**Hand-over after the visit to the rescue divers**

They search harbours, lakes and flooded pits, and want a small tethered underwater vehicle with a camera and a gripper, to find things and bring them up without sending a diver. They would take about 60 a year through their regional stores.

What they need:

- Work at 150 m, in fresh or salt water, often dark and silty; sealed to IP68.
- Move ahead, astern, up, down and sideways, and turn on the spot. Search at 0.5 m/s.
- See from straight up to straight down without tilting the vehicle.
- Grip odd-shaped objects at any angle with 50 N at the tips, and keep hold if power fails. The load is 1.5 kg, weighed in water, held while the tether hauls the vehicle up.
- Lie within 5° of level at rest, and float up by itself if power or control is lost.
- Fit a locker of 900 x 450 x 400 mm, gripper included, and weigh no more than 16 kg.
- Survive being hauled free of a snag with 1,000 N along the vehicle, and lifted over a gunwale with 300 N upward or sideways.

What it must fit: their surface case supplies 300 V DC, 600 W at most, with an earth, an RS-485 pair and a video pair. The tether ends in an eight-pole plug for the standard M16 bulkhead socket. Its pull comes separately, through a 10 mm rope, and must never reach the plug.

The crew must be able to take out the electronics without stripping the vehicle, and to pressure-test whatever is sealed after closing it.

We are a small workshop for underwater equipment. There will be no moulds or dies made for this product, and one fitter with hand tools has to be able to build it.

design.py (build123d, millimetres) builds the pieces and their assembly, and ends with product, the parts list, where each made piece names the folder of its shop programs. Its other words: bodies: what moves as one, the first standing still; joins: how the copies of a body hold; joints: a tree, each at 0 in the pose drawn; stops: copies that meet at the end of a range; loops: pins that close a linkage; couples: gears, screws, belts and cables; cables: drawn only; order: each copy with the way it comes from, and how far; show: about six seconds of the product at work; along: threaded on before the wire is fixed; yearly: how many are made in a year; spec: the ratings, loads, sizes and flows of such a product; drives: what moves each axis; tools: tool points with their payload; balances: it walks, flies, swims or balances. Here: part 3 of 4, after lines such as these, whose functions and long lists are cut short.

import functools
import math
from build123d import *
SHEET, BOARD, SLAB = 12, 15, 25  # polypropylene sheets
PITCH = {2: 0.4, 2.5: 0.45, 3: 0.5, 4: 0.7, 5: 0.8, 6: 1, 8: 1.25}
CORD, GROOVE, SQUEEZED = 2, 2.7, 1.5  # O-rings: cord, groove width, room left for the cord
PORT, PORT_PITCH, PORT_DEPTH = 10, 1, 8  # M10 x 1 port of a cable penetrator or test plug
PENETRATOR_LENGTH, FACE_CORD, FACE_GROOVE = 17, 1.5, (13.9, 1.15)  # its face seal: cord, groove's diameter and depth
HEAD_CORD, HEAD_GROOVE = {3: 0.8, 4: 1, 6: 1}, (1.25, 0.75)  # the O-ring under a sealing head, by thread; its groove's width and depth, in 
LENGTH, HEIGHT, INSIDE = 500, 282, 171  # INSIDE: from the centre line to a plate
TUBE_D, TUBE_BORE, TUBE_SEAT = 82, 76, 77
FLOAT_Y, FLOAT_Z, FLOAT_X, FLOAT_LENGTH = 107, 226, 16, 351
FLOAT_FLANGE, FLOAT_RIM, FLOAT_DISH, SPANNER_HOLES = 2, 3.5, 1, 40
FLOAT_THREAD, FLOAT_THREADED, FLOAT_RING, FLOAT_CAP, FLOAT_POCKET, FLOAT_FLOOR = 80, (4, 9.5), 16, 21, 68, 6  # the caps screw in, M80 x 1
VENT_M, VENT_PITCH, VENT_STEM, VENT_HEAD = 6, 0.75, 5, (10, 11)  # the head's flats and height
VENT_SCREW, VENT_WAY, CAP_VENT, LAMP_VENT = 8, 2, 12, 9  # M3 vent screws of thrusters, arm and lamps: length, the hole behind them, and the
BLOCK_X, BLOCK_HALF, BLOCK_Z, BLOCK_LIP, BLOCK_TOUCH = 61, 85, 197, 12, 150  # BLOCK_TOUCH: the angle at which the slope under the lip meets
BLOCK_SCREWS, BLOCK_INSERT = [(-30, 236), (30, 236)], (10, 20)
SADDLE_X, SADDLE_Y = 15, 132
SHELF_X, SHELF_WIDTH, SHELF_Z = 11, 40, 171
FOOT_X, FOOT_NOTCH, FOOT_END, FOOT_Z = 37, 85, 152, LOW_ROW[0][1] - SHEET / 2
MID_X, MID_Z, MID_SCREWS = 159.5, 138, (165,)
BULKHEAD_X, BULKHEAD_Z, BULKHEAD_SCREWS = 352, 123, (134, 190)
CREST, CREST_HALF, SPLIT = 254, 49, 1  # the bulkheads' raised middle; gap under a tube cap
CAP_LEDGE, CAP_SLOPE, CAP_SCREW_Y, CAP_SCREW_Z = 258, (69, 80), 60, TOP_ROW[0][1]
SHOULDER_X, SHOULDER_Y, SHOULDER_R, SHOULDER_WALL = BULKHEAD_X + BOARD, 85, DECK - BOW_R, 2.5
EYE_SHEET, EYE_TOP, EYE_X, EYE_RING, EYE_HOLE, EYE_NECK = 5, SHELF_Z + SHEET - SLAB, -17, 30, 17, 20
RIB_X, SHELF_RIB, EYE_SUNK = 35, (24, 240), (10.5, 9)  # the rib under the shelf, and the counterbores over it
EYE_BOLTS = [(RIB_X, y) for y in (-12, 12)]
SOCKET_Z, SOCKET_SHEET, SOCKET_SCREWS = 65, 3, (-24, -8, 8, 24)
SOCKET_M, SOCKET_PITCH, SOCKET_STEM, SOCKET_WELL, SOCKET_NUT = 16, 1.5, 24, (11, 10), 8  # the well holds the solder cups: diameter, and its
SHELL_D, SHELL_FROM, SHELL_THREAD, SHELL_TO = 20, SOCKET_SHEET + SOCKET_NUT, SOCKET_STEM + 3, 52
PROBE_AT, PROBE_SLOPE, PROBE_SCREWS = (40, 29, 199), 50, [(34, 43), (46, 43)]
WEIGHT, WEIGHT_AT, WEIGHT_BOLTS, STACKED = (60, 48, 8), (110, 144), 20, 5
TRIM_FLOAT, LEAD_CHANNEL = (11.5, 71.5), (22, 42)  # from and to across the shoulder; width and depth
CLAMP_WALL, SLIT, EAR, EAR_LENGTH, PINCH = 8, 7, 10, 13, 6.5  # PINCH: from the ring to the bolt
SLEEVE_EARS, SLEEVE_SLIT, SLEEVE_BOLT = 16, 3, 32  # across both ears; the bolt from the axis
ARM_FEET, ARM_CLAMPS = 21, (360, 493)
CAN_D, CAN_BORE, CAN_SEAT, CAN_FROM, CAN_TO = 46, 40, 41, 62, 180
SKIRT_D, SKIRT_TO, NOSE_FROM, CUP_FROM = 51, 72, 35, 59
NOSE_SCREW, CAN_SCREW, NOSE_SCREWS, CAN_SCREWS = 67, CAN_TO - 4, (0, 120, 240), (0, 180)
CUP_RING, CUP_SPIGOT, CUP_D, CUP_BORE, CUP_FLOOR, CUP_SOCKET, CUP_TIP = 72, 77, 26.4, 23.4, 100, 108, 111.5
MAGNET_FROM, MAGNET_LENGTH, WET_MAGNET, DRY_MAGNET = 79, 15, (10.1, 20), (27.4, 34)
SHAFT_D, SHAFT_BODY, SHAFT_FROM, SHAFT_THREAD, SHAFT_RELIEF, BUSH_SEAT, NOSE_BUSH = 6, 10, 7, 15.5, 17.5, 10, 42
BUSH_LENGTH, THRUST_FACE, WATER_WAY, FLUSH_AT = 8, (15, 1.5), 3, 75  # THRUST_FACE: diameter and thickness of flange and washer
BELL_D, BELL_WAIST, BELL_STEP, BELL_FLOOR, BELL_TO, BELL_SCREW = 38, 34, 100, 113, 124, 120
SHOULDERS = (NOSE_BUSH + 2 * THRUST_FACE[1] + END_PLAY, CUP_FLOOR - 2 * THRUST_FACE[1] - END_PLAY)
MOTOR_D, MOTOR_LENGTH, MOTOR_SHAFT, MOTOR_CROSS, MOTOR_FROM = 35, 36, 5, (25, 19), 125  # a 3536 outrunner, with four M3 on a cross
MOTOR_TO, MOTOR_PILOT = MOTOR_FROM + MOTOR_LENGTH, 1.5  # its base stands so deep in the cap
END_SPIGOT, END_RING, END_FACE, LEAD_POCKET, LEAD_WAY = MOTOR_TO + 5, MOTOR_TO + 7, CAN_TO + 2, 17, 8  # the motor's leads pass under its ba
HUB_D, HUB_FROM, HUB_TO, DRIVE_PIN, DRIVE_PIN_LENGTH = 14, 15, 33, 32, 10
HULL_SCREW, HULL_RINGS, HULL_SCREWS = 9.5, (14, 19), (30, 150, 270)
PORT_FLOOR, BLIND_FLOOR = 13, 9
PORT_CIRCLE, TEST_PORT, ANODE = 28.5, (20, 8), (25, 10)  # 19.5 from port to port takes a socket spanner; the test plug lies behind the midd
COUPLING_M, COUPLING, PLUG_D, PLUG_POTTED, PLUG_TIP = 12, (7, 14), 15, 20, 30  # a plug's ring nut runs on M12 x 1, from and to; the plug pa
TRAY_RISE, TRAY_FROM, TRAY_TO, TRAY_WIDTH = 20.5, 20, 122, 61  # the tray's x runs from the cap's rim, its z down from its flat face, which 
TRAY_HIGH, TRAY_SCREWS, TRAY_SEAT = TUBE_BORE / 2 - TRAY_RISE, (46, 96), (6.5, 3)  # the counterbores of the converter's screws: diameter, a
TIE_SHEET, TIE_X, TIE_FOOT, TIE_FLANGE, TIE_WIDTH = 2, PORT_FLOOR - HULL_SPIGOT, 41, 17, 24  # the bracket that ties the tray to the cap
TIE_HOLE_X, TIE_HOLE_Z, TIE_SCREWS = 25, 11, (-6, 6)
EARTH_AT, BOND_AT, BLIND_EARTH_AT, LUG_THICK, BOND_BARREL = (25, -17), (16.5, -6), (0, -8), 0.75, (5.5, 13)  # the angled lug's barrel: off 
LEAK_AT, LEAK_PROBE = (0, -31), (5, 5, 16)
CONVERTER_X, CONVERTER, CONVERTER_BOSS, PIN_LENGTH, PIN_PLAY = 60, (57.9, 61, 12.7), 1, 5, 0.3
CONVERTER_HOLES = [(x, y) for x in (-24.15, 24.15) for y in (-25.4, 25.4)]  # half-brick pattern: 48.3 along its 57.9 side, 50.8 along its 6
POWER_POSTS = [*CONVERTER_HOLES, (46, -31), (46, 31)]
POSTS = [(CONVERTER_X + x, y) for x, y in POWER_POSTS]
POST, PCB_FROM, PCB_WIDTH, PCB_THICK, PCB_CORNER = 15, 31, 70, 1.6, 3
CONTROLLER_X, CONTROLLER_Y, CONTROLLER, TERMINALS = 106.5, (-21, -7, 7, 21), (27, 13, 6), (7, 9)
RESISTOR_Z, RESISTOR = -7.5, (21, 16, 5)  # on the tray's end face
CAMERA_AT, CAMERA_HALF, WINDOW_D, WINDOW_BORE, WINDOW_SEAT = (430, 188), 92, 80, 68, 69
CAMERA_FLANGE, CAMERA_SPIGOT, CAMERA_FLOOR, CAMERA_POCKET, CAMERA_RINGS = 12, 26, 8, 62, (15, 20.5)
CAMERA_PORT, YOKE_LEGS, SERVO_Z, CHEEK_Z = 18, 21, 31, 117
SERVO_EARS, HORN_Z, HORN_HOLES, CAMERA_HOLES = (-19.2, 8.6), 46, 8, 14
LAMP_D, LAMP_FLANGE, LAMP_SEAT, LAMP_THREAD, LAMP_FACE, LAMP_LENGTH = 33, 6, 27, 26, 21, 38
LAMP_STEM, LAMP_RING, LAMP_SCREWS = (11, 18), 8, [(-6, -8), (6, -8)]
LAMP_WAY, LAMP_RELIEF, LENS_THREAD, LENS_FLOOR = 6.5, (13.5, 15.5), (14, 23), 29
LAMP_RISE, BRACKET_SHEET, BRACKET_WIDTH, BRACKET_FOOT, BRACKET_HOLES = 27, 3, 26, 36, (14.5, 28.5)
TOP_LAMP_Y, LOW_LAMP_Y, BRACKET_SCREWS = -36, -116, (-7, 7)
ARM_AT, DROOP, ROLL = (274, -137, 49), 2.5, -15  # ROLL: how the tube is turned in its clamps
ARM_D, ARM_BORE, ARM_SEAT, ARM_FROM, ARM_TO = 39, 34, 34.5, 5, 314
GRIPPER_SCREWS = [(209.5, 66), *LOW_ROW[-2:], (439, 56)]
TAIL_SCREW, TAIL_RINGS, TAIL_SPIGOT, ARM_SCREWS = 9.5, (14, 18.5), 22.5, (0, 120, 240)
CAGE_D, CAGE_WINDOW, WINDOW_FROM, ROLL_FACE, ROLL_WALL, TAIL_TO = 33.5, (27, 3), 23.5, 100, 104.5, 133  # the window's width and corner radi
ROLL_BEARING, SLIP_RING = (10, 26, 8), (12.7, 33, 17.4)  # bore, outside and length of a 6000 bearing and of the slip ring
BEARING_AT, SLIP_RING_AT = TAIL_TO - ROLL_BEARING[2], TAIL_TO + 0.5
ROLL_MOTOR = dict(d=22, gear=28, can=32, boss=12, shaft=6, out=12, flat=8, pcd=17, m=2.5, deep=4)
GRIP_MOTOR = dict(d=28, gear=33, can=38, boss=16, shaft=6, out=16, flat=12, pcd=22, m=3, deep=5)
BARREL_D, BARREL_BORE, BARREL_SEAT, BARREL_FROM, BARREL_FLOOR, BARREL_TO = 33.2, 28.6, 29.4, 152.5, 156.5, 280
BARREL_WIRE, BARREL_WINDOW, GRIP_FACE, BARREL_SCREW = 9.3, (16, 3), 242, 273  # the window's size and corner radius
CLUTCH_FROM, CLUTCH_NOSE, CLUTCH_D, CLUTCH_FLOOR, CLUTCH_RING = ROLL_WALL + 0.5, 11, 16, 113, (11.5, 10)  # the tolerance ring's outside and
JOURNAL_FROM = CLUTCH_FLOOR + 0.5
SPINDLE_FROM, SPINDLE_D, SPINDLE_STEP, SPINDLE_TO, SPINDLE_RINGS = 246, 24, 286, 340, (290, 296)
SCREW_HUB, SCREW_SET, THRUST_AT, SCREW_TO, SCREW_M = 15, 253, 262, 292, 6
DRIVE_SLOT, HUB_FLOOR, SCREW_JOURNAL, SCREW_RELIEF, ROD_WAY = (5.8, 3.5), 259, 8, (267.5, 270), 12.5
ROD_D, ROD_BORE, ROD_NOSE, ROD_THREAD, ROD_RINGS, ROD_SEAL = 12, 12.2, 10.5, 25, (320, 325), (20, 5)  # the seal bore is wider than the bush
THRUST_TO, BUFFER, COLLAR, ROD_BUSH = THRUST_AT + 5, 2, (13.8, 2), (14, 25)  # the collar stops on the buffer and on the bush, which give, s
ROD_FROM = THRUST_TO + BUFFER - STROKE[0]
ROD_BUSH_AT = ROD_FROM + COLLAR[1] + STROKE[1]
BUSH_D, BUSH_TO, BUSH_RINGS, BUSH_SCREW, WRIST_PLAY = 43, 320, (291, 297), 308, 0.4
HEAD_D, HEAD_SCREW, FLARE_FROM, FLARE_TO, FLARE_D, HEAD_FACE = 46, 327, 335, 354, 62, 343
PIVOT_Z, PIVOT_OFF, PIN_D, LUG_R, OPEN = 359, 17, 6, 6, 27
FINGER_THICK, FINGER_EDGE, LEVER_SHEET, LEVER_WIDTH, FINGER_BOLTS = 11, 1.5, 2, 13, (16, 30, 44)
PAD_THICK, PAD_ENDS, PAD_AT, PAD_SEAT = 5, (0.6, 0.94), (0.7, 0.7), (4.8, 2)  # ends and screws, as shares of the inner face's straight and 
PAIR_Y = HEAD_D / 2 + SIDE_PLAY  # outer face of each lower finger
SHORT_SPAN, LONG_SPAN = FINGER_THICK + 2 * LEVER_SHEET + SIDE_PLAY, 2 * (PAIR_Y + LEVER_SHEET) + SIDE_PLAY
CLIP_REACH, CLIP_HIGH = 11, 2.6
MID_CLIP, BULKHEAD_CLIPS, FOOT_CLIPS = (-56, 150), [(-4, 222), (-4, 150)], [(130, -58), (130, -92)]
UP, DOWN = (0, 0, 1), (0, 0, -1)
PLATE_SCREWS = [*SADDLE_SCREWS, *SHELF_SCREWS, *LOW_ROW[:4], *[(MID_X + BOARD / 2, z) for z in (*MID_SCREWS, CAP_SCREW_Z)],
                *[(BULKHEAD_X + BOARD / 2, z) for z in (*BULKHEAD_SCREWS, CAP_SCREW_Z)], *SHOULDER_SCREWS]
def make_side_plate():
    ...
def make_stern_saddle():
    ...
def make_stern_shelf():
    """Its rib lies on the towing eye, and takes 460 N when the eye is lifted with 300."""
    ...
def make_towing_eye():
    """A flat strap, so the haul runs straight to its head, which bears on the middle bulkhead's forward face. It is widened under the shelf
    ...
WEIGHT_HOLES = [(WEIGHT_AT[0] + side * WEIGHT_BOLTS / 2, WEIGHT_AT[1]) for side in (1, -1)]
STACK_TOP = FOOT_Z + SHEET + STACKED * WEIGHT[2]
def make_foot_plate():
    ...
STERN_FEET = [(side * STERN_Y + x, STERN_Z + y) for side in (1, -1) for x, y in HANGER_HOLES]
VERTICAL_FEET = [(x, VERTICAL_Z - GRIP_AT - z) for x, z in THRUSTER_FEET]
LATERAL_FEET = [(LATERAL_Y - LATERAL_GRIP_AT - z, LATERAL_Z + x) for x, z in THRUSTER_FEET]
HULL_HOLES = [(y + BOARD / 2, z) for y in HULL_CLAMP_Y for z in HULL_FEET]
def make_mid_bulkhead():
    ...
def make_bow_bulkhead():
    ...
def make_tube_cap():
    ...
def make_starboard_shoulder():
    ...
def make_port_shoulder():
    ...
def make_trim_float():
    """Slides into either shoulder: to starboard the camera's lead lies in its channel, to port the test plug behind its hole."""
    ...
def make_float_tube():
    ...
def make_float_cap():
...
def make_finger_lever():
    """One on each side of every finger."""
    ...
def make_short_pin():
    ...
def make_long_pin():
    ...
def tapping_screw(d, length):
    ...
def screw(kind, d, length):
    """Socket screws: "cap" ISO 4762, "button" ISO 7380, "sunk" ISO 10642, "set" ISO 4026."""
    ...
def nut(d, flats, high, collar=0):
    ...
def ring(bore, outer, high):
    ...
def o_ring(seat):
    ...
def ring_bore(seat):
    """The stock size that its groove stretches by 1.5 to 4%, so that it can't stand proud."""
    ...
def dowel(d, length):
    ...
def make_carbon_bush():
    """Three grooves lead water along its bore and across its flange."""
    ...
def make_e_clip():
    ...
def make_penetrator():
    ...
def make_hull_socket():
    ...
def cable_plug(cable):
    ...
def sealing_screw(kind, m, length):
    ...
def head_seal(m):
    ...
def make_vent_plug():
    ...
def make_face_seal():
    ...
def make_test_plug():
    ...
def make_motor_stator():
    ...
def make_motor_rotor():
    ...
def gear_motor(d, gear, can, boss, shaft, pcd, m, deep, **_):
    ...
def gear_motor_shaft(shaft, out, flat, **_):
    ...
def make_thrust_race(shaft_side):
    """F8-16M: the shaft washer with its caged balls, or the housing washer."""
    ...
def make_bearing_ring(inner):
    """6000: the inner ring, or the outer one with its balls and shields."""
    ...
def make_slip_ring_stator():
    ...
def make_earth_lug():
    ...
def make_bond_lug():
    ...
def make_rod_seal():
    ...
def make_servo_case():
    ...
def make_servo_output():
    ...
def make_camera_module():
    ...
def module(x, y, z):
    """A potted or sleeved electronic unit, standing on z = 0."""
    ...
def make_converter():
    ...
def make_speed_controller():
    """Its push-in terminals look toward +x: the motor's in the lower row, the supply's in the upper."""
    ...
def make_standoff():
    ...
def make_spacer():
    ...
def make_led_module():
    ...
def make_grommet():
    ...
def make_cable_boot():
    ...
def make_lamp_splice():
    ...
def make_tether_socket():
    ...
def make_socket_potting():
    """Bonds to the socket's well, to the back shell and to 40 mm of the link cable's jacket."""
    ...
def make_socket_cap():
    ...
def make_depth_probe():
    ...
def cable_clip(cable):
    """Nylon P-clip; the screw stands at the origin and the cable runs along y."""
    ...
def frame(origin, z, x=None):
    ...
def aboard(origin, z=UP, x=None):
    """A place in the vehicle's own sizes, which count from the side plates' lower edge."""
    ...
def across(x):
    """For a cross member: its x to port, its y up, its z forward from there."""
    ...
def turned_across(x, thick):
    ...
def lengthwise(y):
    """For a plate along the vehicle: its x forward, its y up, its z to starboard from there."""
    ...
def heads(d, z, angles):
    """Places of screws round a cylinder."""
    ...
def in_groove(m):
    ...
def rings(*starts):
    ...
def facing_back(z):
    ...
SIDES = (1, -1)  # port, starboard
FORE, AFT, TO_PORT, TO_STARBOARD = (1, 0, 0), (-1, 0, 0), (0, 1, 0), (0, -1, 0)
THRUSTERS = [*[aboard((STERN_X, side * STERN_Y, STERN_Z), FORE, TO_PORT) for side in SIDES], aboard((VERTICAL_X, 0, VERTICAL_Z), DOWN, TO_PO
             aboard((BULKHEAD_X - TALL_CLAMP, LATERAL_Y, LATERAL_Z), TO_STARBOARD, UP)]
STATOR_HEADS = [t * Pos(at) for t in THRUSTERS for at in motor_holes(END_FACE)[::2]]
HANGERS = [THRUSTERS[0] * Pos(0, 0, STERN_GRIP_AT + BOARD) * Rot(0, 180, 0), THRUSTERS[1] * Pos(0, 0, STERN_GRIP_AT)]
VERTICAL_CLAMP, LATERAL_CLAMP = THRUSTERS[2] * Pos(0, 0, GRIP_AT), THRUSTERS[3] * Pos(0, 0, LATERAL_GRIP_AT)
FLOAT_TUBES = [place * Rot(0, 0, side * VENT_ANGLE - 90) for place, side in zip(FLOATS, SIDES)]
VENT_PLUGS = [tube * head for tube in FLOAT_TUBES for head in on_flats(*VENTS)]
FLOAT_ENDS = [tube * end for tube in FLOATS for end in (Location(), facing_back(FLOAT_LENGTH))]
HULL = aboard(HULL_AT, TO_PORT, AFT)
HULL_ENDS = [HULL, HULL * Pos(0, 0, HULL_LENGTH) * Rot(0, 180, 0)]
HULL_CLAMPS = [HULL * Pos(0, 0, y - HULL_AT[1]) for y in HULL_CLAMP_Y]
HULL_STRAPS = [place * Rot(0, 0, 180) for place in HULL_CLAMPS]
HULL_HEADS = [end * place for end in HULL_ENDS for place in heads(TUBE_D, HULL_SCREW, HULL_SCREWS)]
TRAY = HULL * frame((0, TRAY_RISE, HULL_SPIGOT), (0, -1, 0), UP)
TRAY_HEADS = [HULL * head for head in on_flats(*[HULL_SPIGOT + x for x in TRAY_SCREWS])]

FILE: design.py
TIE_HEADS = [*[TRAY * frame((TIE_X + TIE_SHEET, y, TIE_HOLE_Z), FORE) for y in TIE_SCREWS], *[TRAY * Pos(TIE_HOLE_X, y, TIE_SHEET) for y in TIE_SCREWS]]
POWER = TRAY * Pos(CONVERTER_X, 0, CONVERTER[2] + CONVERTER_BOSS)
PCB = POWER * Pos(-CONVERTER_X, 0, PCB_THICK + POST)
BRAKE = TRAY * frame((TRAY_TO, 0, RESISTOR_Z), FORE, TO_PORT)
EARTHS = EARTH, BLIND_EARTH, BOND = TRAY * Pos(EARTH_AT) * Rot(0, 0, 180), HULL_ENDS[1] * Pos(*BLIND_EARTH_AT, BLIND_FLOOR) * Rot(0, 0, 180), TRAY * frame((TRAY_TO, *BOND_AT), FORE, UP)
CAMERA = aboard((CAMERA_AT[0], -CAMERA_HALF, CAMERA_AT[1]), TO_PORT, FORE)
CAMERA_ENDS = [CAMERA, CAMERA * Pos(0, 0, 2 * CAMERA_HALF) * Rot(0, 180, 0)]
BRACKETS = [aboard((BULKHEAD_X + BOARD / 2 - BRACKET_HOLES[1], TOP_LAMP_Y, CREST)), aboard((BULKHEAD_X + BOARD / 2 + BRACKET_HOLES[0], LOW_LAMP_Y, BULKHEAD_Z), DOWN, AFT)]
LAMPS = [BRACKETS[0] * frame((BRACKET_SHEET, 0, LAMP_RISE), (1, 0, 0), (0, 1, 0)), BRACKETS[1] * frame((0, 0, LAMP_RISE), (-1, 0, 0), (0, -1, 0))]
SOCKET = aboard((FOOT_NOTCH - SOCKET_SHEET, 0, SOCKET_Z), AFT, TO_PORT)
EYE = aboard((0, 0, EYE_TOP - EYE_SHEET))
EYE_HEADS = [aboard((*at, SHELF_Z + SHEET - EYE_SUNK[1])) for at in EYE_BOLTS]
BLOCK_HEADS = [aboard((MID_X + BOARD, *at), FORE) for at in BLOCK_SCREWS]
PROBE = aboard(PROBE_AT, PROBE_WAY, FORE)
CLIPS = [aboard((MID_X, *MID_CLIP), AFT, TO_STARBOARD), *[aboard((BULKHEAD_X, *at), AFT, TO_PORT) for at in BULKHEAD_CLIPS]]
LINK_CLIPS = [aboard((*at, FOOT_Z + SHEET), UP, AFT) for at in FOOT_CLIPS]
ARM_AXIS = aboard(ARM_AT) * Rot(0, DROOP, 0) * frame((0, 0, 0), FORE, UP)
ARM = ARM_AXIS * Rot(0, 0, ROLL)
ARM_CLAMP_PLACES = [ARM_AXIS * Pos(0, 0, (x - ARM_AT[0]) / math.cos(math.radians(DROOP)) - BOARD / 2) * Rot(0, 0, 180) for x in ARM_CLAMPS]
UPPER, LOWER = [ARM * Rot(0, 0, a) * frame((PIVOT_OFF, 0, PIVOT_Z), (0, -1, 0), (math.sin(math.radians(OPEN)), 0, math.cos(math.radians(OPEN)))) for a in (0, 180)]
FINGERS = [UPPER * Pos(0, 0, -FINGER_THICK / 2), LOWER * Pos(0, 0, PAIR_Y - FINGER_THICK), LOWER * Pos(0, 0, -PAIR_Y)]
LEVERS = [place * Pos(0, 0, z) for place in FINGERS for z in (FINGER_THICK, -LEVER_SHEET)]
PAD_HEADS = [place * frame(at + out * PAD_SEAT[1], out) for place in FINGERS for at, out in PAD_SCREWS]
FINGER_HEADS = [FINGERS[0] * facing_back(-LEVER_SHEET), FINGERS[1] * Pos(0, 0, FINGER_THICK + LEVER_SHEET), FINGERS[2] * facing_back(-LEVER_SHEET)]  # where the bolts' heads bear
CROSS_PIN = ARM * frame((0, 0, PIVOT_Z), (0, 1, 0), UP)
PINS = [(UPPER, SHORT_SPAN), (LOWER, LONG_SPAN), (CROSS_PIN, LONG_SPAN)]
PINCHES = ([c * pinch(CAN_D, BOARD, 0) for c in HANGERS] + [c * end * pinch(TUBE_D, BOARD, 0) for c in HULL_STRAPS for end in (Location(), Pos(0, 0, BOARD) * Rot(0, 180, 0))]
           + [c * pinch(ARM_D, BOARD, 90) for c in ARM_CLAMP_PLACES])
SLEEVES = [c * SLEEVE_PINCH for c in (VERTICAL_CLAMP, LATERAL_CLAMP)]
BOLTED = [*((place, SLIT + 2 * EAR) for place in PINCHES), *((place, SLEEVE_EARS) for place in SLEEVES)]  # each pinch bolt's place, and the stack that it passes
PENETRATORS = [*[t * Pos(0, 0, END_FACE) for t in THRUSTERS], CAMERA * Pos(CAMERA_PORT, 0) * facing_back(0), ARM * facing_back(0)]
PORTS = {name: HULL * Pos(HULL_PORTS[name]) * facing_back(0) for name in ("port", "starboard", "vertical", "lateral", "link", "camera", "depth", "gripper", "lamps")}
HULL_SOCKETS = list(PORTS.values())
VENT_SCREWS = [*[t * Pos(CAP_VENT, 0, END_FACE) for t in THRUSTERS], ARM * Pos(0, CAP_VENT) * facing_back(0), *[lamp * Pos(0, LAMP_VENT) * facing_back(0) for lamp in LAMPS]]
TEST_PLUGS = [HULL_ENDS[1] * Pos(-TEST_PORT[0], TEST_PORT[1]) * facing_back(0), CAMERA_ENDS[1] * Pos(CAMERA_PORT, 0) * facing_back(0)]

if __name__ == "__main__":
    side_plate, saddle, tube_cap, float_tube, float_cap = make_side_plate(), make_stern_saddle(), make_tube_cap(), make_float_tube(), make_float_cap()
    duct, shaft, cup, can, motor_cap, bell = make_duct(), make_propeller_shaft(), make_barrier_cup(), make_motor_can(), make_motor_cap(), make_magnet_bell()
    stator, rotor, left_propeller, face_seal, plug = make_motor_stator(), make_motor_rotor(), make_left_propeller(), make_face_seal(), make_test_plug()
    hanger, hull_clamp, arm_clamp, weight, trim_float, standoff = make_stern_hanger(), make_hull_clamp(), make_arm_clamp(), make_trim_weight(), make_trim_float(), make_standoff()
    camera_cap, lamp_body, lens, bracket, led, bush = make_camera_cap(), make_lamp_body(), make_lamp_lens(), make_lamp_bracket(), make_led_module(), make_carbon_bush()
    finger, pad, lever, long_pin, e_clip, grommet = make_finger(), make_finger_pad(), make_finger_lever(), make_long_pin(), make_e_clip(), make_grommet()

    jacket, lid, strap, controller = make_magnet_jacket(), make_magnet_lid(), make_hull_strap(), make_speed_controller()
    penetrator, hull_socket, vent_plug, earth_lug, spacer = make_penetrator(), make_hull_socket(), make_vent_plug(), make_earth_lug(), make_spacer()
    assembly = Compound(children=[
        *[lengthwise(y) * side_plate for y in (INSIDE + SHEET, -INSIDE)],  # Side plate
        *[place * saddle for place in (across(SADDLE_X), turned_across(SADDLE_X, SLAB))],  # Stern saddle
        aboard((0, 0, SHELF_Z)) * make_stern_shelf(),  # Stern shelf-1
        aboard((0, 0, FOOT_Z)) * make_foot_plate(),  # Foot plate-1
        across(MID_X) * make_mid_bulkhead(),  # Mid bulkhead-1
        across(BULKHEAD_X) * make_bow_bulkhead(),  # Bow bulkhead-1
        *[place * tube_cap for x in (MID_X, BULKHEAD_X) for place in (across(x), turned_across(x, BOARD))],  # Tube cap
        lengthwise(SHOULDER_Y) * make_port_shoulder(),  # Port shoulder-1
        lengthwise(-SHOULDER_Y) * make_starboard_shoulder(),  # Starboard shoulder-1
        *[aboard((x, side * (INSIDE + SHEET), z), (0, side, 0)) * tapping_screw(4.2, 25) for side in SIDES for x, z in PLATE_SCREWS],  # Plate screw
        *[aboard((x + BOARD / 2, side * CAP_SCREW_Y, CAP_LEDGE), UP) * ring(5.3, 10, 1) for x in (MID_X, BULKHEAD_X) for side in SIDES],  # Cap washer
        *[aboard((x + BOARD / 2, side * CAP_SCREW_Y, CAP_LEDGE + 1), UP) * tapping_screw(4.8, 50) for x in (MID_X, BULKHEAD_X) for side in SIDES],  # Cap screw
        *[place * float_tube for place in FLOAT_TUBES],  # Float tube
        *[place * vent_plug for place in VENT_PLUGS],  # Vent plug
        *[place * in_groove(VENT_M) * head_seal(VENT_M) for place in VENT_PLUGS],  # Vent seal
        *[place * float_cap for place in FLOAT_ENDS],  # Float cap
        *[place * rings(FLOAT_RING)[0] * o_ring(TUBE_SEAT) for place in FLOAT_ENDS],  # Float O-ring
        across(BLOCK_X) * make_float_block(),  # Float block-1
        *[aboard((MID_X, *at), AFT) * ring(5, *BLOCK_INSERT) for at in BLOCK_SCREWS],  # Block insert
        *[place * ring(5.3, 10, 1) for place in BLOCK_HEADS],  # Block washer
        *[place * Pos(0, 0, 1) * screw("button", 5, 30) for place in BLOCK_HEADS],  # Block screw
        EYE * make_towing_eye(),  # Towing eye-1
        *[place * ring(5.3, 10, 1) for place in EYE_HEADS],  # Eye washer
        *[place * Pos(0, 0, 1) * screw("button", 5, 30) for place in EYE_HEADS],  # Eye bolt
        *[EYE * Pos(at) * facing_back(0) * nut(5, 8, 4.7, 1.5) for at in EYE_BOLTS],  # Eye nut
        across(FOOT_NOTCH - SOCKET_SHEET) * make_socket_bracket(),  # Socket bracket-1
        *[aboard((FOOT_NOTCH - SOCKET_SHEET, y, FOOT_Z + SHEET / 2), AFT) * tapping_screw(3.5, 16) for y in SOCKET_SCREWS],  # Socket screw
        SOCKET * make_tether_socket(),  # Tether socket-1
        SOCKET * make_socket_cap(),  # Socket cap-1
        SOCKET * facing_back(-SOCKET_SHEET) * nut(SOCKET_M, 24, SOCKET_NUT),  # Socket nut-1
        SOCKET * facing_back(0) * make_back_shell(),  # Back shell-1
        SOCKET * facing_back(0) * make_socket_potting(),  # Socket potting-1
        *[aboard((*WEIGHT_AT, FOOT_Z + SHEET + k * WEIGHT[2])) * weight for k in range(STACKED)],  # Trim weight
        *[aboard((*at, FOOT_Z), DOWN) * ring(5.3, 10, 1) for at in WEIGHT_HOLES],  # Weight washer
        *[aboard((*at, FOOT_Z - 1), DOWN) * screw("cap", 5, 60) for at in WEIGHT_HOLES],  # Weight bolt
        *[aboard((*at, STACK_TOP)) * nut(5, 8, 4.7, 1.5) for at in WEIGHT_HOLES],  # Weight nut
        *[lengthwise(y) * trim_float for y in (SHOULDER_Y + sum(TRIM_FLOAT), -SHOULDER_Y)],  # Trim float
        aboard((0, 0, 0)) * make_probe_holder(),  # Probe holder-1
        *[aboard((*at, SHELF_Z + SHEET + 3)) * tapping_screw(3.5, 13) for at in PROBE_SCREWS],  # Holder screw
        PROBE * make_depth_probe(),  # Depth probe-1
        *[place * cable_clip(4) for place in CLIPS],  # Cable clip
        *[place * cable_clip(6) for place in LINK_CLIPS],  # Link clip
        *[place * Pos(0, 0, CLIP_HIGH) * tapping_screw(3.5, 13) for place in CLIPS + LINK_CLIPS],  # Clip screw

        *[t * duct for t in THRUSTERS],  # Duct
        *[t * make_right_propeller() for t in THRUSTERS[1:3]],  # Right propeller
        *[t * left_propeller for t in THRUSTERS[::3]],  # Left propeller
        *[t * facing_back(HUB_FROM) * nut(5, 8, 4.7, 1.5) for t in THRUSTERS],  # Propeller nut
        *[t * frame((-DRIVE_PIN_LENGTH / 2, 0, DRIVE_PIN), (1, 0, 0)) * dowel(2, DRIVE_PIN_LENGTH) for t in THRUSTERS],  # Drive pin
        *[t * shaft for t in THRUSTERS],  # Propeller shaft
        *[t * Pos(0, 0, NOSE_BUSH) * bush for t in THRUSTERS],  # Duct bush
        *[t * facing_back(CUP_FLOOR) * bush for t in THRUSTERS],  # Cup bush
        *[t * place * ring(SHAFT_D, *THRUST_FACE) for t in THRUSTERS for place in (facing_back(SHOULDERS[0]), Pos(0, 0, SHOULDERS[1]))],  # Thrust washer
        *[t * jacket for t in THRUSTERS],  # Magnet jacket
        *[t * Pos(0, 0, MAGNET_FROM + MAGNET_LENGTH) * lid for t in THRUSTERS],  # Magnet lid
        *[t * Pos(0, 0, MAGNET_FROM) * ring(*WET_MAGNET, MAGNET_LENGTH) for t in THRUSTERS],  # Wet magnet
        *[t * Pos(0, 0, MAGNET_FROM) * ring(*DRY_MAGNET, MAGNET_LENGTH) for t in THRUSTERS],  # Dry magnet
        *[t * cup for t in THRUSTERS],  # Barrier cup
        *[t * bell for t in THRUSTERS],  # Magnet bell
        *[t * heads(MOTOR_SHAFT + 7, BELL_SCREW, [0])[0] * screw("set", 3, 4) for t in THRUSTERS],  # Bell screw
        *[t * rotor for t in THRUSTERS],  # Thruster rotor
        *[t * stator for t in THRUSTERS],  # Thruster stator
        *[t * can for t in THRUSTERS],  # Motor can
        *[t * motor_cap for t in THRUSTERS],  # Motor cap
        *[t * place * o_ring(CAN_SEAT) for t in THRUSTERS for place in rings(CUP_RING, END_RING)],  # Can O-ring
        *[place * sealing_screw("cap", 3, 25) for place in STATOR_HEADS],  # Stator screw
        *[place * in_groove(3) * head_seal(3) for place in STATOR_HEADS],  # Stator screw seal
        *[place * sealing_screw("cap", 3, VENT_SCREW) for place in VENT_SCREWS],  # Vent screw
        *[place * in_groove(3) * head_seal(3) for place in VENT_SCREWS],  # Vent screw seal
        *[t * place * screw("button", 3, 12) for t in THRUSTERS for place in heads(SKIRT_D, NOSE_SCREW, NOSE_SCREWS)],  # Duct screw
        *[t * place * screw("button", 3, 6) for t in THRUSTERS for place in heads(CAN_D, CAN_SCREW, CAN_SCREWS)],  # Can screw
        *[place * penetrator for place in PENETRATORS],  # Penetrator
        *[place * Pos(0, 0, FACE_GROOVE[1] / 2) * face_seal for place in PENETRATORS + HULL_SOCKETS + TEST_PLUGS],  # Face seal
        *[place * hanger for place in HANGERS],  # Stern hanger
        VERTICAL_CLAMP * make_short_clamp(),  # Short clamp-1
        LATERAL_CLAMP * make_tall_clamp(),  # Tall clamp-1
        *[aboard((MID_X - BOARD, *at), AFT) * tapping_screw(4.2, 25) for at in STERN_FEET],  # Clamp screw
        *[aboard((MID_X, *at), AFT) * tapping_screw(4.2, 25) for at in VERTICAL_FEET],  # Clamp screw
        *[aboard((BULKHEAD_X + BOARD, *at), FORE) * tapping_screw(4.2, 25) for at in LATERAL_FEET + HULL_HOLES],  # Clamp screw
        *[place * side * ring(4.3, 9, 0.8) for place, stack in BOLTED for side in (Location(), facing_back(-stack))],  # Pinch washer
        *[place * Pos(0, 0, 0.8) * screw("cap", 4, 35) for place in PINCHES],  # Pinch bolt
        *[place * Pos(0, 0, 0.8) * screw("cap", 4, 25) for place in SLEEVES],  # Sleeve bolt
        *[place * facing_back(-stack - 0.8) * nut(4, 7, 3.2, 1.8) for place, stack in BOLTED],  # Pinch nut

        *[place * hull_clamp for place in HULL_CLAMPS],  # Hull clamp
        *[place * strap for place in HULL_STRAPS],  # Hull strap
        HULL * make_hull_tube(),  # Hull tube-1
        HULL_ENDS[0] * make_penetrator_cap(),  # Penetrator cap-1
        HULL_ENDS[1] * make_blind_cap(),  # Blind cap-1
        *[end * place * o_ring(TUBE_SEAT) for end in HULL_ENDS for place in rings(*HULL_RINGS)],  # Hull O-ring
        *[place * ring(3.2, 7, 0.5) for place in HULL_HEADS],  # Hull washer
        *[place * Pos(0, 0, 0.5) * screw("button", 3, 6) for place in HULL_HEADS],  # Hull screw
        *[place * plug for place in TEST_PLUGS],  # Test plug
        HULL * facing_back(0) * ring(5.3, *ANODE),  # Anode-1
        HULL * facing_back(-ANODE[1]) * screw("button", 5, 16),  # Anode screw-1
        *[place * hull_socket for place in HULL_SOCKETS[:4]],  # Thruster socket
        PORTS["link"] * hull_socket,  # Link socket-1
        *[place * hull_socket for place in HULL_SOCKETS[5:7]],  # Signal socket
        *[place * hull_socket for place in HULL_SOCKETS[7:]],  # Load socket
        *[place * cable_plug(6) for place in HULL_SOCKETS[:4]],  # Thruster plug
        PORTS["link"] * cable_plug(6),  # Link plug-1
        PORTS["camera"] * cable_plug(6),  # Signal plug-1
        PORTS["depth"] * cable_plug(4),  # Small plug-1
        PORTS["gripper"] * cable_plug(6),  # Gripper plug-1
        PORTS["lamps"] * cable_plug(4),  # Lamp plug-1
        TRAY * make_board_tray(),  # Board tray-1
        *[place * sealing_screw("button", 4, 10) for place in TRAY_HEADS],  # Tray screw
        *[place * in_groove(4) * head_seal(4) for place in TRAY_HEADS],  # Tray screw seal
        TRAY * Pos(TIE_X, 0) * make_tray_bracket(),  # Tray bracket-1
        *[place * screw("button", 4, 8) for place in TIE_HEADS],  # Tray bracket screw
        TRAY * Pos(CONVERTER_X, 0) * make_converter(),  # Converter-1
        *[TRAY * Pos(at) * facing_back(-TRAY_SEAT[1]) * screw("button", 3, 8) for at in POSTS[:4]],  # Converter screw
        *[TRAY * Pos(CONTROLLER_X, y) * controller for y in CONTROLLER_Y],  # Speed controller
        HULL * Pos(*LEAK_AT, PORT_FLOOR) * module(*LEAK_PROBE),  # Leak probe-1
        POWER * make_power_board(),  # Power board-1
        BRAKE * module(*RESISTOR),  # Brake resistor-1
        *[place * earth_lug for place in (EARTH, BLIND_EARTH)],  # Earth lug
        BOND * make_bond_lug(),  # Bond lug-1
        *[place * Pos(0, 0, LUG_THICK) * ring(3.2, 6, 0.4) for place in EARTHS],  # Earth lock washer
        *[place * Pos(0, 0, LUG_THICK + 0.4) * screw("button", 3, 6) for place in EARTHS],  # Earth screw
        *[POWER * Pos(*at, PCB_THICK) * standoff for at in POWER_POSTS[:4]],  # Standoff
        *[POWER * Pos(*at, PCB_THICK) * spacer for at in POWER_POSTS[4:]],  # Spacer
        PCB * make_control_board(),  # Control board-1
        *[PCB * Pos(*at, PCB_THICK) * screw("button", 3, 6) for at in POSTS],  # Board screw
        *[POWER * Pos(at) * facing_back(0) * screw("button", 3, 6) for at in POWER_POSTS[4:]],  # Board screw

        CAMERA * make_camera_tube(),  # Camera tube-1
        *[end * camera_cap for end in CAMERA_ENDS],  # Camera cap
        *[end * place * o_ring(WINDOW_SEAT) for end in CAMERA_ENDS for place in rings(*CAMERA_RINGS)],  # Camera O-ring
        CAMERA * make_camera_yoke(),  # Camera yoke-1
        *[CAMERA * Pos(0, side * YOKE_LEGS, CAMERA_FLOOR + 4) * screw("cap", 3, 8) for side in SIDES],  # Yoke screw
        CAMERA * Pos(0, 0, SERVO_Z) * make_servo_case(),  # Tilt servo-1
        CAMERA * Pos(0, 0, SERVO_Z) * make_servo_output(),  # Servo horn-1
        *[CAMERA * Pos(x, 0, SERVO_Z + 2.5) * tapping_screw(2.2, 6.5) for x in SERVO_EARS],  # Servo screw
        CAMERA * make_camera_cradle(),  # Camera cradle-1
        *[CAMERA * Pos(0, side * HORN_HOLES, HORN_Z + 3) * tapping_screw(2.2, 6.5) for side in SIDES],  # Horn screw
        CAMERA * Pos(0, 0, CHEEK_Z - 4.5) * dowel(4, 10),  # Cradle pin-1
        CAMERA * frame((-4, 0, CAMERA_HALF), (1, 0, 0), UP) * make_camera_module(),  # Camera-1
        *[CAMERA * frame((-2.4, y, z), (1, 0, 0)) * tapping_screw(2.2, 6.5) for y, z in CAMERA_POSTS],  # Camera screw
        CAMERA * frame((-24, 0, 62), (1, 0, 0), UP) * module(14, 12, 2.5),  # Compass-1

        *[place * bracket for place in BRACKETS],  # Lamp bracket
        *[place * Pos(x, y, BRACKET_SHEET) * tapping_screw(3.5, 16) for place, x in zip(BRACKETS, BRACKET_HOLES[::-1]) for y in BRACKET_SCREWS],  # Bracket screw
        *[place * lamp_body for place in LAMPS],  # Lamp body
        *[place * lens for place in LAMPS],  # Lamp lens
        *[place * rings(LAMP_RING)[0] * o_ring(LAMP_SEAT) for place in LAMPS],  # Lamp O-ring
        *[place * Pos(0, 0, LAMP_FACE) * led for place in LAMPS],  # LED module
        *[place * frame((*at, -BRACKET_SHEET), DOWN) * screw("button", 3, 8) for place in LAMPS for at in LAMP_SCREWS],  # Lamp screw
        LAMPS[0] * Pos(0, 0, -LAMP_STEM[1]) * make_cable_boot(),  # Cable boot-1
        LAMPS[1] * Pos(0, 0, -LAMP_STEM[1]) * make_lamp_splice(),  # Lamp splice-1

        lengthwise(SHEET - INSIDE) * make_gripper_plate(),  # Gripper plate-1
        *[aboard((x, -INSIDE - SHEET, z), TO_STARBOARD) * tapping_screw(4.2, 22) for x, z in GRIPPER_SCREWS],  # Gripper screw
        *[place * arm_clamp for place in ARM_CLAMP_PLACES],  # Arm clamp
        *[aboard((x, ARM_COUNTERBORE - INSIDE, z), TO_STARBOARD) * tapping_screw(4.2, 19) for x, z in ARM_HOLES[:2]],  # Arm clamp screw
        *[aboard((x, -INSIDE, z), TO_STARBOARD) * ring(4.3, 9, 0.8) for x, z in ARM_HOLES[2:]],  # Clamp washer
        *[aboard((x, -INSIDE - 0.8, z), TO_STARBOARD) * tapping_screw(4.2, 25) for x, z in ARM_HOLES[2:]],  # Clamp screw
        ARM * make_arm_tube(),  # Arm tube-1
        ARM * make_arm_tail(),  # Arm tail-1
        ARM * make_nose_bush(),  # Nose bush-1
        *[ARM * place * o_ring(ARM_SEAT) for place in rings(*TAIL_RINGS, *BUSH_RINGS)],  # Arm O-ring
        *[ARM * place * screw("sunk", 2.5, 6) for z in (TAIL_SCREW, BUSH_SCREW) for place in heads(ARM_D, z, ARM_SCREWS)],  # Arm screw
        ARM * Pos(0, 0, ROLL_FACE) * gear_motor(**ROLL_MOTOR),  # Roll motor-1
        ARM * Pos(0, 0, ROLL_FACE) * gear_motor_shaft(**ROLL_MOTOR),  # Roll motor shaft-1
        *[ARM * Pos(at) * screw("button", 2.5, 8) for at in bolt_circle(ROLL_MOTOR["pcd"], ROLL_WALL)],  # Roll motor screw
        ARM * Pos(0, 0, BEARING_AT) * make_bearing_ring(False),  # Roll bearing-1
        ARM * Pos(0, 0, BEARING_AT) * make_bearing_ring(True),  # Roll bearing inner ring-1
        ARM * Pos(0, 0, SLIP_RING_AT) * make_slip_ring_stator(),  # Slip ring stator-1
        ARM * Pos(0, 0, SLIP_RING_AT) * ring(SLIP_RING[0], 22.1, SLIP_RING[2]),  # Slip ring rotor-1
        *[ARM * Pos(side * BARREL_WIRE, 0, BARREL_FROM) * grommet for side in SIDES],  # Grommet
        ARM * make_wrist_barrel(),  # Wrist barrel-1
        ARM * make_clutch_hub(),  # Clutch hub-1
        ARM * Pos(0, 0, JOURNAL_FROM) * ring(ROLL_BEARING[0], *CLUTCH_RING),  # Tolerance ring-1
        ARM * heads(GRIP_MOTOR["shaft"] + 7, SCREW_SET, [0])[0] * screw("set", 3, 4),  # Hub screw-1
        ARM * Pos(0, 0, GRIP_FACE) * gear_motor(**GRIP_MOTOR),  # Grip motor-1
        ARM * Pos(0, 0, GRIP_FACE) * gear_motor_shaft(**GRIP_MOTOR),  # Grip motor shaft-1
        ARM * make_motor_plate(),  # Motor plate-1
        *[ARM * Pos(at) * screw("cap", 3, 8) for at in bolt_circle(GRIP_MOTOR["pcd"], SPINDLE_FROM)],  # Grip motor screw
        ARM * Pos(0, 0, GRIP_FACE + 2) * ring(6.4, 12, 1.6),  # Hub washer-1
        ARM * make_lead_screw(),  # Lead screw-1
        ARM * Pos(0, 0, THRUST_AT) * make_thrust_race(True),  # Thrust bearing-1
        ARM * Pos(0, 0, THRUST_AT) * make_thrust_race(False),  # Thrust race-1
        ARM * make_wrist_spindle(),  # Wrist spindle-1
        *[ARM * place * screw("sunk", 2.5, 6) for place in heads(BARREL_D, BARREL_SCREW, ARM_SCREWS)],  # Barrel screw
        *[ARM * place * o_ring(SPINDLE_D) for place in rings(*SPINDLE_RINGS)],  # Spindle O-ring
        ARM * Pos(0, 0, THRUST_TO) * ring(8.2, COLLAR[0], BUFFER),  # Buffer-1
        ARM * Pos(0, 0, ROD_BUSH_AT) * ring(ROD_D + 0.02, *ROD_BUSH),  # Rod bush-1
        ARM * make_push_rod(),  # Push rod-1
        *[ARM * place * o_ring(ROD_BORE) for place in rings(*ROD_RINGS)],  # Rod O-ring
        ARM * Pos(0, 0, SPINDLE_TO - ROD_SEAL[1] - 1) * make_rod_seal(),  # Rod seal-1
        ARM * make_gripper_head(),  # Gripper head-1
        *[ARM * place * screw("set", 4, 12) for place in heads(SPINDLE_D - 0.06 + 20, HEAD_SCREW, (90, 270))],  # Head screw
        *[place * finger for place in FINGERS],  # Finger
        *[place * lever for place in LEVERS],  # Finger lever
        *[place * pad for place in FINGERS],  # Finger pad
        *[place * tapping_screw(2.2, 6.5) for place in PAD_HEADS],  # Pad screw
        *[place * Pos(x, 0) * screw("button", 3, 20) for place in FINGER_HEADS for x in FINGER_BOLTS],  # Finger bolt
        *[place * Pos(x, 0) * facing_back(-FINGER_THICK - 2 * LEVER_SHEET) * nut(3, 5.5, 2.4, 1.6) for place in FINGER_HEADS for x in FINGER_BOLTS],  # Finger nut
        UPPER * make_short_pin(),  # Short pin-1
        *[place * long_pin for place, _ in PINS[1:]],  # Long pin
        *[place * end * Pos(0, 0, span / 2 + 0.025) * e_clip for place, span in PINS for end in (Location(), facing_back(0))],  # E-clip
    ])

# ---- Product


def spot(place, *local):
    return [round(c, 3) for c in (place * Pos(*local)).position]


def way(place, local=UP):
    return [round(c, 5) for c in (place * Pos(local)).position - place.position]


def each(name, count, first=1):
    return [f"{name}-{first + k}" for k in range(count)]


def put(copies, direction=None, travel=30):
    return {"put": [copies] if isinstance(copies, str) else copies, **({"from": list(direction), "travel": travel} if direction else {})}


def driven(name, places, first=1, travel=20):
    """Screws, each along its own axis."""
    return [put(copy, way(place), travel) for copy, place in zip(each(name, len(places), first), places)]


def group(name, *steps):
    return {"group": name, "steps": list(steps)}


def made(name, material, finish, **more):
    return {name: {"folder": name.lower().replace(" ", "_"), "material": material, "finish": finish, **more}}


def bought(what, *names, **more):
    return {name: {"bought": what, **more} for name in names}


def thread(male, d, start, end, pitch=None):
    return {"male": male, "d": d, "pitch": pitch or PITCH[d], "from": list(start), "to": list(end)}


def face_threads(pcd, m, z, depth):
    return [thread(False, m, at, (*at[:2], z - depth)) for at in bolt_circle(pcd, z)]


ALLOY, STAINLESS, ACETAL = "aluminium 6061-T6", "stainless steel 316", "acetal (POM)"
YELLOW, BLACK, BLACK_ALLOY, BRIGHT = "#f0b400 plastic", "black plastic", "black anodised", "stainless steel"
A4 = {"material": STAINLESS, "finish": BRIGHT}

NBR = {"material": "rubber NBR", "finish": "black rubber"}
PORT_THREAD, LONG_THREAD = [[thread(True, PORT, (0, 0, 0), (0, 0, -stem), PORT_PITCH)] for stem in (PORT_DEPTH, PORT_FLOOR)]
HULL_SOCKET = {"material": ALLOY, "finish": BLACK_ALLOY, "threads": [*LONG_THREAD, thread(True, COUPLING_M, *[(0, 0, z) for z in COUPLING[::-1]], 1)]}
CABLE_PLUG = {"material": ALLOY, "finish": BLACK_ALLOY, "threads": [thread(False, COUPLING_M, *[(0, 0, z) for z in COUPLING], 1)]}
OUTRUNNER = "brushless outrunner motor 3536, 300 KV, 24 V 150 W"
ROLL_UNIT = "planetary gear motor 22 mm, 24 V 3 W, 12 rpm, 1 N m"
GRIP_UNIT = "planetary gear motor 28 mm, 24 V 12 W, 120 rpm, 0.6 N m"
SERVO = "hobby servo, micro, metal gears, 5 V, 0.18 N m"
THRUST_BEARING = "thrust ball bearing F8-16M, 8 x 16 x 5"

pieces = {
    **made("Side plate", "PP", YELLOW),
    **{k: v for name in ("Stern saddle", "Stern shelf", "Foot plate", "Mid bulkhead", "Bow bulkhead", "Tube cap", "Stern hanger", "Hull clamp", "Hull strap", "Arm clamp", "Gripper plate")
       for k, v in made(name, "PP", BLACK).items()},
    **{k: v for name in ("Port shoulder", "Starboard shoulder", "Duct", "Right propeller", "Left propeller", "Tall clamp", "Short clamp", "Camera yoke", "Camera cradle", "Probe holder")
       for k, v in made(name, "PA12", BLACK).items()},
    **{k: v for name in ("Hull tube", "Penetrator cap", "Blind cap", "Camera cap", "Arm tube", "Arm tail") for k, v in made(name, ALLOY, BLACK_ALLOY).items()},
    **{k: v for name in ("Motor can", "Motor cap", "Board tray", "Wrist barrel", "Motor plate", "Wrist spindle") for k, v in made(name, ALLOY, "aluminium").items()},
    **{k: v for name in ("Barrier cup", "Nose bush", "Gripper head", "Finger") for k, v in made(name, ACETAL, BLACK).items()},
    **{k: v for name in ("Towing eye", "Socket bracket", "Trim weight", "Magnet jacket", "Magnet lid", "Lamp bracket", "Tray bracket", "Finger lever") for k, v in made(name, STAINLESS, BRIGHT).items()},
    **{k: v for name in ("Short pin", "Long pin") for k, v in made(name, STAINLESS, BRIGHT).items()},  # cold-drawn bar; always wet, and of one metal with their levers and clips
    **made("Clutch hub", "stainless steel 420", BRIGHT),  # hardened; it lies dry in the arm
    **made("Finger pad", "TPU", "black rubber"),
    **made("Float tube", ALLOY, BLACK_ALLOY, threads=[thread(False, FLOAT_THREAD, *[(0, 0, abs(end - z)) for z in (FLOAT_FLANGE, FLOAT_THREADED[1] + 1.5)], 1) for end in (0, FLOAT_LENGTH)]),
    **made("Float cap", ALLOY, BLACK_ALLOY, threads=[thread(True, FLOAT_THREAD, *[(0, 0, z) for z in FLOAT_THREADED[::-1]], 1)]),
    **made("Back shell", STAINLESS, BRIGHT, threads=[thread(False, SOCKET_M, (0, 0, SHELL_FROM), (0, 0, SHELL_THREAD), SOCKET_PITCH)]),
    # Both floats are subsea PVC foam of 200 kg/m3, which water crushes at 3 MPa, twice the working pressure; paint seals its cut cells
    **made("Float block", "foam", "#2a2c2e paint"),
    **made("Trim float", "foam", "#2a2c2e paint"),
    **made("Magnet bell", "free-cutting steel 11SMnPb30", "zinc steel"),
    **made("Control board", "FR4", "green plastic"),
    **made("Power board", "FR4", "green plastic"),
    **made("Camera tube", "acrylic", "clear"),
    **made("Propeller shaft", STAINLESS, BRIGHT),
    **made("Lamp body", ALLOY, "aluminium", threads=[thread(True, LAMP_THREAD, (0, 0, LAMP_FACE), (0, 0, LAMP_RELIEF[1]), 1)]),
    **made("Lamp lens", "acrylic", "clear", threads=[thread(False, LAMP_THREAD, *[(0, 0, z) for z in LENS_THREAD], 1)]),
    **made("Lead screw", "phosphor bronze", "bronze", threads=[thread(True, SCREW_M, (0, 0, SCREW_TO), (0, 0, SCREW_RELIEF[1]))]),
    **made("Push rod", STAINLESS, BRIGHT, threads=[thread(False, SCREW_M, (0, 0, ROD_FROM), (0, 0, ROD_FROM + ROD_THREAD))]),

    **bought("TAPPING 4.2x25", "Plate screw", "Clamp screw", **A4),
    **bought("TAPPING 4.2x22", "Gripper screw", **A4),
    **bought("TAPPING 4.2x19", "Arm clamp screw", **A4),
    **bought("TAPPING 4.8x50", "Cap screw", **A4),
    **bought("TAPPING 3.5x16", "Socket screw", "Bracket screw", **A4),
    **bought("TAPPING 3.5x13", "Holder screw", "Clip screw", **A4),
    **bought("TAPPING 2.2x6.5", "Servo screw", "Horn screw", "Camera screw", "Pad screw", **A4),
    **bought("ISO10642 M2.5x6", "Arm screw", "Barrel screw", **A4),
    **bought("ISO7380 M2.5x8", "Roll motor screw", **A4),
    **bought("ISO7380 M3x6", "Can screw", "Hull screw", "Board screw", "Earth screw", **A4),
    **bought("ISO7380 M3x8", "Lamp screw", "Converter screw", **A4),
    **bought("ISO7380 M3x12", "Duct screw", **A4),
    **bought("ISO7380 M3x20", "Finger bolt", **A4),
    **bought("ISO7380 M4x8", "Tray bracket screw", **A4),
    **bought("ISO7380 M5x16", "Anode screw", **A4),
    **bought("ISO7380 M5x30", "Eye bolt", "Block screw", **A4),
    **bought("ISO4762 M5x60", "Weight bolt", **A4),
    **bought("ISO4762 M3x8", "Yoke screw", "Grip motor screw", **A4),
    **bought("ISO4762 M4x25", "Sleeve bolt", **A4),
    **bought("ISO4762 M4x35", "Pinch bolt", **A4),
    **bought("ISO7089 M4", "Pinch washer", "Clamp washer", **A4),
    **bought("NYLON M3", "Hull washer", material="PA6", finish="white plastic"),
    **bought("sealing screw M3x25, socket head, grooved for an O-ring", "Stator screw", **A4, threads=[thread(True, 3, (0, 0, 0), (0, 0, -25))]),
    **bought("sealing screw M4x10, button head, grooved for an O-ring", "Tray screw", **A4, threads=[thread(True, 4, (0, 0, 0), (0, 0, -10))]),
    **bought(f"sealing screw M3x{VENT_SCREW}, socket head, grooved for an O-ring", "Vent screw", **A4, threads=[thread(True, 3, (0, 0, 0), (0, 0, -VENT_SCREW))]),
    **bought("vent plug M6x0.75, hexagon head, grooved for an O-ring", "Vent plug", material=ALLOY, finish="aluminium", threads=[thread(True, VENT_M, (0, 0, 0), (0, 0, -VENT_STEM), VENT_PITCH)]),
    **{name: {"bought": f"ORING {m}x{HEAD_CORD[m]}", **NBR} for name, m in (("Stator screw seal", 3), ("Vent screw seal", 3), ("Tray screw seal", 4), ("Vent seal", VENT_M))},
    **bought("zinc anode, disc 25x10 with a hole for M5", "Anode", material="zinc", finish="zinc"),
    **bought("ISO4026 M3x4", "Bell screw", "Hub screw", **A4),
    **bought("ISO4026 M4x12", "Head screw", **A4),
    **bought("ISO10511 M3", "Finger nut", **A4),
    **bought("ISO10511 M4", "Pinch nut", **A4),
    **bought("ISO7040 M5", "Propeller nut", "Weight nut", "Eye nut", **A4),
    **bought("ISO7089 M5", "Cap washer", "Weight washer", "Eye washer", "Block washer", **A4),
    **bought("DIN6799 4", "E-clip", **A4),
    **bought(f"ISO2338 2x{DRIVE_PIN_LENGTH}", "Drive pin", **A4),
    **bought("ISO2338 4x10", "Cradle pin", **A4),
    **{f"{name} O-ring": {"bought": f"ORING {ring_bore(seat):g}x{CORD}", **NBR}
       for name, seat in (("Float", TUBE_SEAT), ("Hull", TUBE_SEAT), ("Camera", WINDOW_SEAT), ("Can", CAN_SEAT), ("Arm", ARM_SEAT), ("Lamp", LAMP_SEAT), ("Spindle", SPINDLE_D), ("Rod", ROD_BORE))},
    **bought("rod seal 12x20x5", "Rod seal", material="TPU", finish="blue plastic"),
    **bought("flanged carbon-graphite bush 6x10x8, grooved, for wet-running pumps", "Duct bush", "Cup bush", finish=BLACK, grams=1),
    **bought("ceramic thrust washer 6x15x1.5, lapped alumina", "Thrust washer", finish="white plastic", grams=1),
    **bought("tolerance ring 10x11.5x10, slips at 2.2 N m", "Tolerance ring", material="stainless spring steel 301", finish=BRIGHT, grams=0.6),
    **bought("plain bush 12x14x25, polymer", "Rod bush", material=ACETAL, finish="#e6dfa8 plastic"),
    **bought("polymer thrust washer 6.4x12x1.6", "Hub washer", material=ACETAL, finish="#e6dfa8 plastic"),
    **bought("polyurethane washer 8.2x13.8x2, 90 Shore A", "Buffer", material="TPU", finish="red plastic"),
    **bought("BEARING 6000", "Roll bearing", material="bearing steel 100Cr6", finish="steel", grams=14),
    **bought("BEARING 6000", "Roll bearing inner ring", material="bearing steel 100Cr6", finish="steel", grams=5),
    **bought("through-bore slip ring 12.7x33x17.4, 2 circuits of 2 A", "Slip ring stator", "Slip ring rotor", finish=BLACK, grams=12),
    **bought("power resistor 2.2 ohm 100 W, TO-247, insulated back", "Brake resistor", finish=BLACK, grams=4),
    **bought("insulated ring lug M3, for 1 mm2", "Earth lug", material="copper", finish="tin", grams=0.5),
    **bought("insulated ring lug M3, angled, for 1 mm2", "Bond lug", material="copper", finish="tin", grams=0.5),
    **bought("serrated lock washer M3, DIN 6798", "Earth lock washer", **A4),
    **bought(THRUST_BEARING, "Thrust bearing", "Thrust race", material="bearing steel 100Cr6", finish="steel", grams=2),
    **bought(f"hexagon standoff M3x{POST}, male and female", "Standoff", material="brass C360", finish="brass", threads=[thread(True, 3, (0, 0, 0), (0, 0, -6)), thread(False, 3, (0, 0, POST), (0, 0, POST - 6))]),
    **bought(f"hexagon spacer M3x{POST}, female", "Spacer", material="brass C360", finish="brass", threads=[thread(False, 3, (0, 0, 0), (0, 0, POST))]),
    **bought("nylon P-clip for a 4 mm cable", "Cable clip", material="PA6", finish=BLACK),
    **bought("nylon P-clip for a 6 mm cable", "Link clip", material="PA6", finish=BLACK),
    **bought("bonding insert M5, 10x20, knurled", "Block insert", **A4, threads=[thread(False, 5, (0, 0, 0), (0, 0, BLOCK_INSERT[1]))]),
    **bought("ring magnet 20x10.1x15, neodymium, 8 poles, epoxy coated", "Wet magnet", finish="black paint", grams=26),
    **bought("ring magnet 34x27.4x15, neodymium, 8 poles", "Dry magnet", finish="nickel", grams=36),
    **bought(OUTRUNNER, "Thruster stator", finish="copper", grams=62, threads=[thread(False, 3, at, (*at[:2], MOTOR_TO - 5.5)) for at in motor_holes(MOTOR_TO)]),
    **bought(OUTRUNNER, "Thruster rotor", finish="steel", grams=48),
    **bought(ROLL_UNIT, "Roll motor", finish="steel", grams=92, threads=face_threads(ROLL_MOTOR["pcd"], ROLL_MOTOR["m"], 0, ROLL_MOTOR["deep"])),
    **bought(ROLL_UNIT, "Roll motor shaft", finish="steel", grams=2),
    **bought(GRIP_UNIT, "Grip motor", finish="steel", grams=165, threads=face_threads(GRIP_MOTOR["pcd"], GRIP_MOTOR["m"], 0, GRIP_MOTOR["deep"])),
    **bought(GRIP_UNIT, "Grip motor shaft", finish="steel", grams=4),
    **bought(SERVO, "Tilt servo", material="ABS", finish=BLACK, grams=12),
    **bought(SERVO, "Servo horn", material="PA6", finish="white plastic", grams=1),
    **bought("board camera 32 x 32 with M12 lens, 12 V 1.5 W", "Camera", finish=BLACK, grams=14),
    **bought("compass module 5 V 0.02 W, I2C", "Compass", finish="blue plastic", grams=1),
    **bought("leak probe 5 V, sponge tip", "Leak probe", finish="white plastic", grams=1),
    **bought("depth probe 0-20 bar, potted, 5 V 0.02 W, I2C", "Depth probe", material="PVC", finish="white plastic", grams=6),
    **bought("half-brick DC-DC converter, isolated, 300 V (180 to 425) to 24 V, 600 W, on while On/Off is low, with thermal shutdown", "Converter", finish=BLACK, grams=110,
             threads=[thread(False, 3, (*at, z), (*at, z + inward)) for at in CONVERTER_HOLES for z, inward in ((0, 6), (CONVERTER[2] + CONVERTER_BOSS, -6))]),
    **bought("brushless speed controller 24 V 20 A, reversible", "Speed controller", finish="blue plastic", grams=8),
    **bought("LED module 20 mm, 24 V 8 W, with current regulator", "LED module", material="aluminium 5052-H32", finish="white paint", grams=2),
    **bought("potted cable penetrator M10x1, for 6 mm cable", "Penetrator", material=ALLOY, finish=BLACK_ALLOY, threads=PORT_THREAD),
    **bought("underwater bulkhead socket M10x1, 3 pins, 10 A, with leads", "Thruster socket", **HULL_SOCKET),
    **bought("underwater bulkhead socket M10x1, 7 pins, 400 V 5 A, with leads", "Link socket", **HULL_SOCKET),
    **bought("underwater bulkhead socket M10x1, 8 pins, 3 A, with leads", "Signal socket", **HULL_SOCKET),
    **bought("underwater bulkhead socket M10x1, 6 pins, 3 A, with leads", "Load socket", **HULL_SOCKET),
    **bought("underwater plug, keyed, 3 pins, 10 A, potted on 6 mm cable", "Thruster plug", **CABLE_PLUG),
    **bought("underwater plug, keyed, 7 shrouded contacts, 400 V 5 A, potted on 6 mm cable", "Link plug", **CABLE_PLUG),
    **bought("underwater plug, keyed, 8 pins, 3 A, potted on 6 mm cable", "Signal plug", **CABLE_PLUG),
    **bought("underwater plug, keyed, 8 pins, 3 A, potted on 4 mm cable", "Small plug", **CABLE_PLUG),
    **bought("underwater plug, keyed, 6 pins, 3 A, potted on 6 mm cable", "Gripper plug", **CABLE_PLUG),
    **bought("underwater plug, keyed, 6 pins, 3 A, potted on 4 mm cable", "Lamp plug", **CABLE_PLUG),
    **bought(f"ORING {PORT}x{FACE_CORD}", "Face seal", **NBR),
    **bought("test plug M10x1", "Test plug", material=ALLOY, finish=BLACK_ALLOY, threads=PORT_THREAD),
    **bought("rubber grommet 2x3.5, for a 4 mm wall", "Grommet", material="silicone", finish="black rubber"),
    **bought("potted cable boot for 4 mm cable", "Cable boot", material="rubber CR", finish="black rubber"),
    **bought("moulded inline splice for 4 mm cable", "Lamp splice", material="rubber CR", finish="black rubber"),
    **bought("underwater bulkhead socket M16, 8 pins, 600 V 10 A", "Tether socket", finish=BRIGHT, grams=75,
             threads=[thread(True, SOCKET_M, (0, 0, 0), (0, 0, -SOCKET_STEM), SOCKET_PITCH), thread(True, 22, (0, 0, 28), (0, 0, 15), 1.5)]),
    **bought("protective cap for the tether socket", "Socket cap", material=ACETAL, finish=BLACK, threads=[thread(False, 22, (0, 0, 15), (0, 0, 29), 1.5)]),
    **bought("polyurethane potting resin for underwater cable joints", "Socket potting", material="TPU", finish="black rubber"),
    **bought("ISO4035 M16x1.5", "Socket nut", **A4),
}

NAMES = ("port", "starboard", "vertical", "lateral")
PROPELLERS = ("Left propeller-1", "Right propeller-1", "Right propeller-2", "Left propeller-2")
CAN_CLAMPS, CAN_PINCHES = ("Stern hanger-1", "Stern hanger-2", "Short clamp-1", "Tall clamp-1"), (1, 2, 9, 10)
PINCH_BOLTS = each("Pinch bolt", len(PINCHES)) + each("Sleeve bolt", len(SLEEVES))
SPINNING = ("Propeller nut", "Drive pin", "Propeller shaft", "Magnet jacket", "Wet magnet", "Magnet lid", "Dry magnet", "Magnet bell", "Bell screw", "Thruster rotor")
FINGER_NAMES = ("upper finger", "first lower finger", "second lower finger")
FINGER_LEVERS = [each("Finger lever", 2, 2 * k + 1) for k in range(3)]
OUT, IN = way(ARM), way(ARM, DOWN)
LEAD = PITCH[SCREW_M] / 360


def thruster_steps(k):
    t, n = THRUSTERS[k], k + 1
    mouth, tail = way(t, DOWN), way(t)
    return [
        group(f"cup {n}", put(f"Barrier cup-{n}"), put(f"Cup bush-{n}", mouth, 50), put(f"Can O-ring-{2 * n - 1}", tail, 45)),
        group(f"shaft {n}", put(f"Propeller shaft-{n}"), put(f"Magnet jacket-{n}", tail, 30), put(f"Wet magnet-{n}", tail, 30), put(f"Magnet lid-{n}", tail, 15),
              put(f"Thrust washer-{2 * n}", tail, 15), put(f"Thrust washer-{2 * n - 1}", mouth, 40)),
        group(f"duct {n}", put(f"Duct-{n}"), put(f"Duct bush-{n}", tail, 40)),
        group(f"{NAMES[k]} thruster", put(f"Motor cap-{n}"), put(f"Can O-ring-{2 * n}", mouth, 10), put([f"Thruster stator-{n}", f"Thruster rotor-{n}"], mouth, 10),
              *sealed(f"Penetrator-{n}", n, tail), *[put(each(name, 2, 2 * k + 1), tail, 30) for name in ("Stator screw seal", "Stator screw")], put(f"Magnet bell-{n}", mouth, 15),
              *driven("Bell screw", [t * heads(0, 0, [0])[0]], n), put(f"Dry magnet-{n}", mouth, 25), put(f"Motor can-{n}", mouth, 105),
              put(CAN_CLAMPS[k], mouth, 80), *pinch_steps(CAN_PINCHES[k]),
              *driven("Can screw", [t * p for p in heads(CAN_D, 0, CAN_SCREWS)], 2 * k + 1), put(f"@cup {n}", mouth, 55), put(f"@shaft {n}", mouth, 50), put(f"@duct {n}", mouth, 70),
              *driven("Duct screw", [t * p for p in heads(CAN_D, 0, NOSE_SCREWS)], 3 * k + 1),
              {"put": [f"Drive pin-{n}"], "path": [way(t, (DRIVE_PIN_LENGTH, 0, 0)), way(t, (0, 0, -40))]}, put(PROPELLERS[k], mouth, 40), put(f"Propeller nut-{n}", mouth, 20), *vent_steps(n, tail)),
    ]


def sealed(copies, first, direction, travel=12):
    """Face seals, then the penetrator, the sockets or the plug that press them."""
    return [put(each("Face seal", 1 if isinstance(copies, str) else len(copies), first), direction, 5), put(copies, direction, travel)]
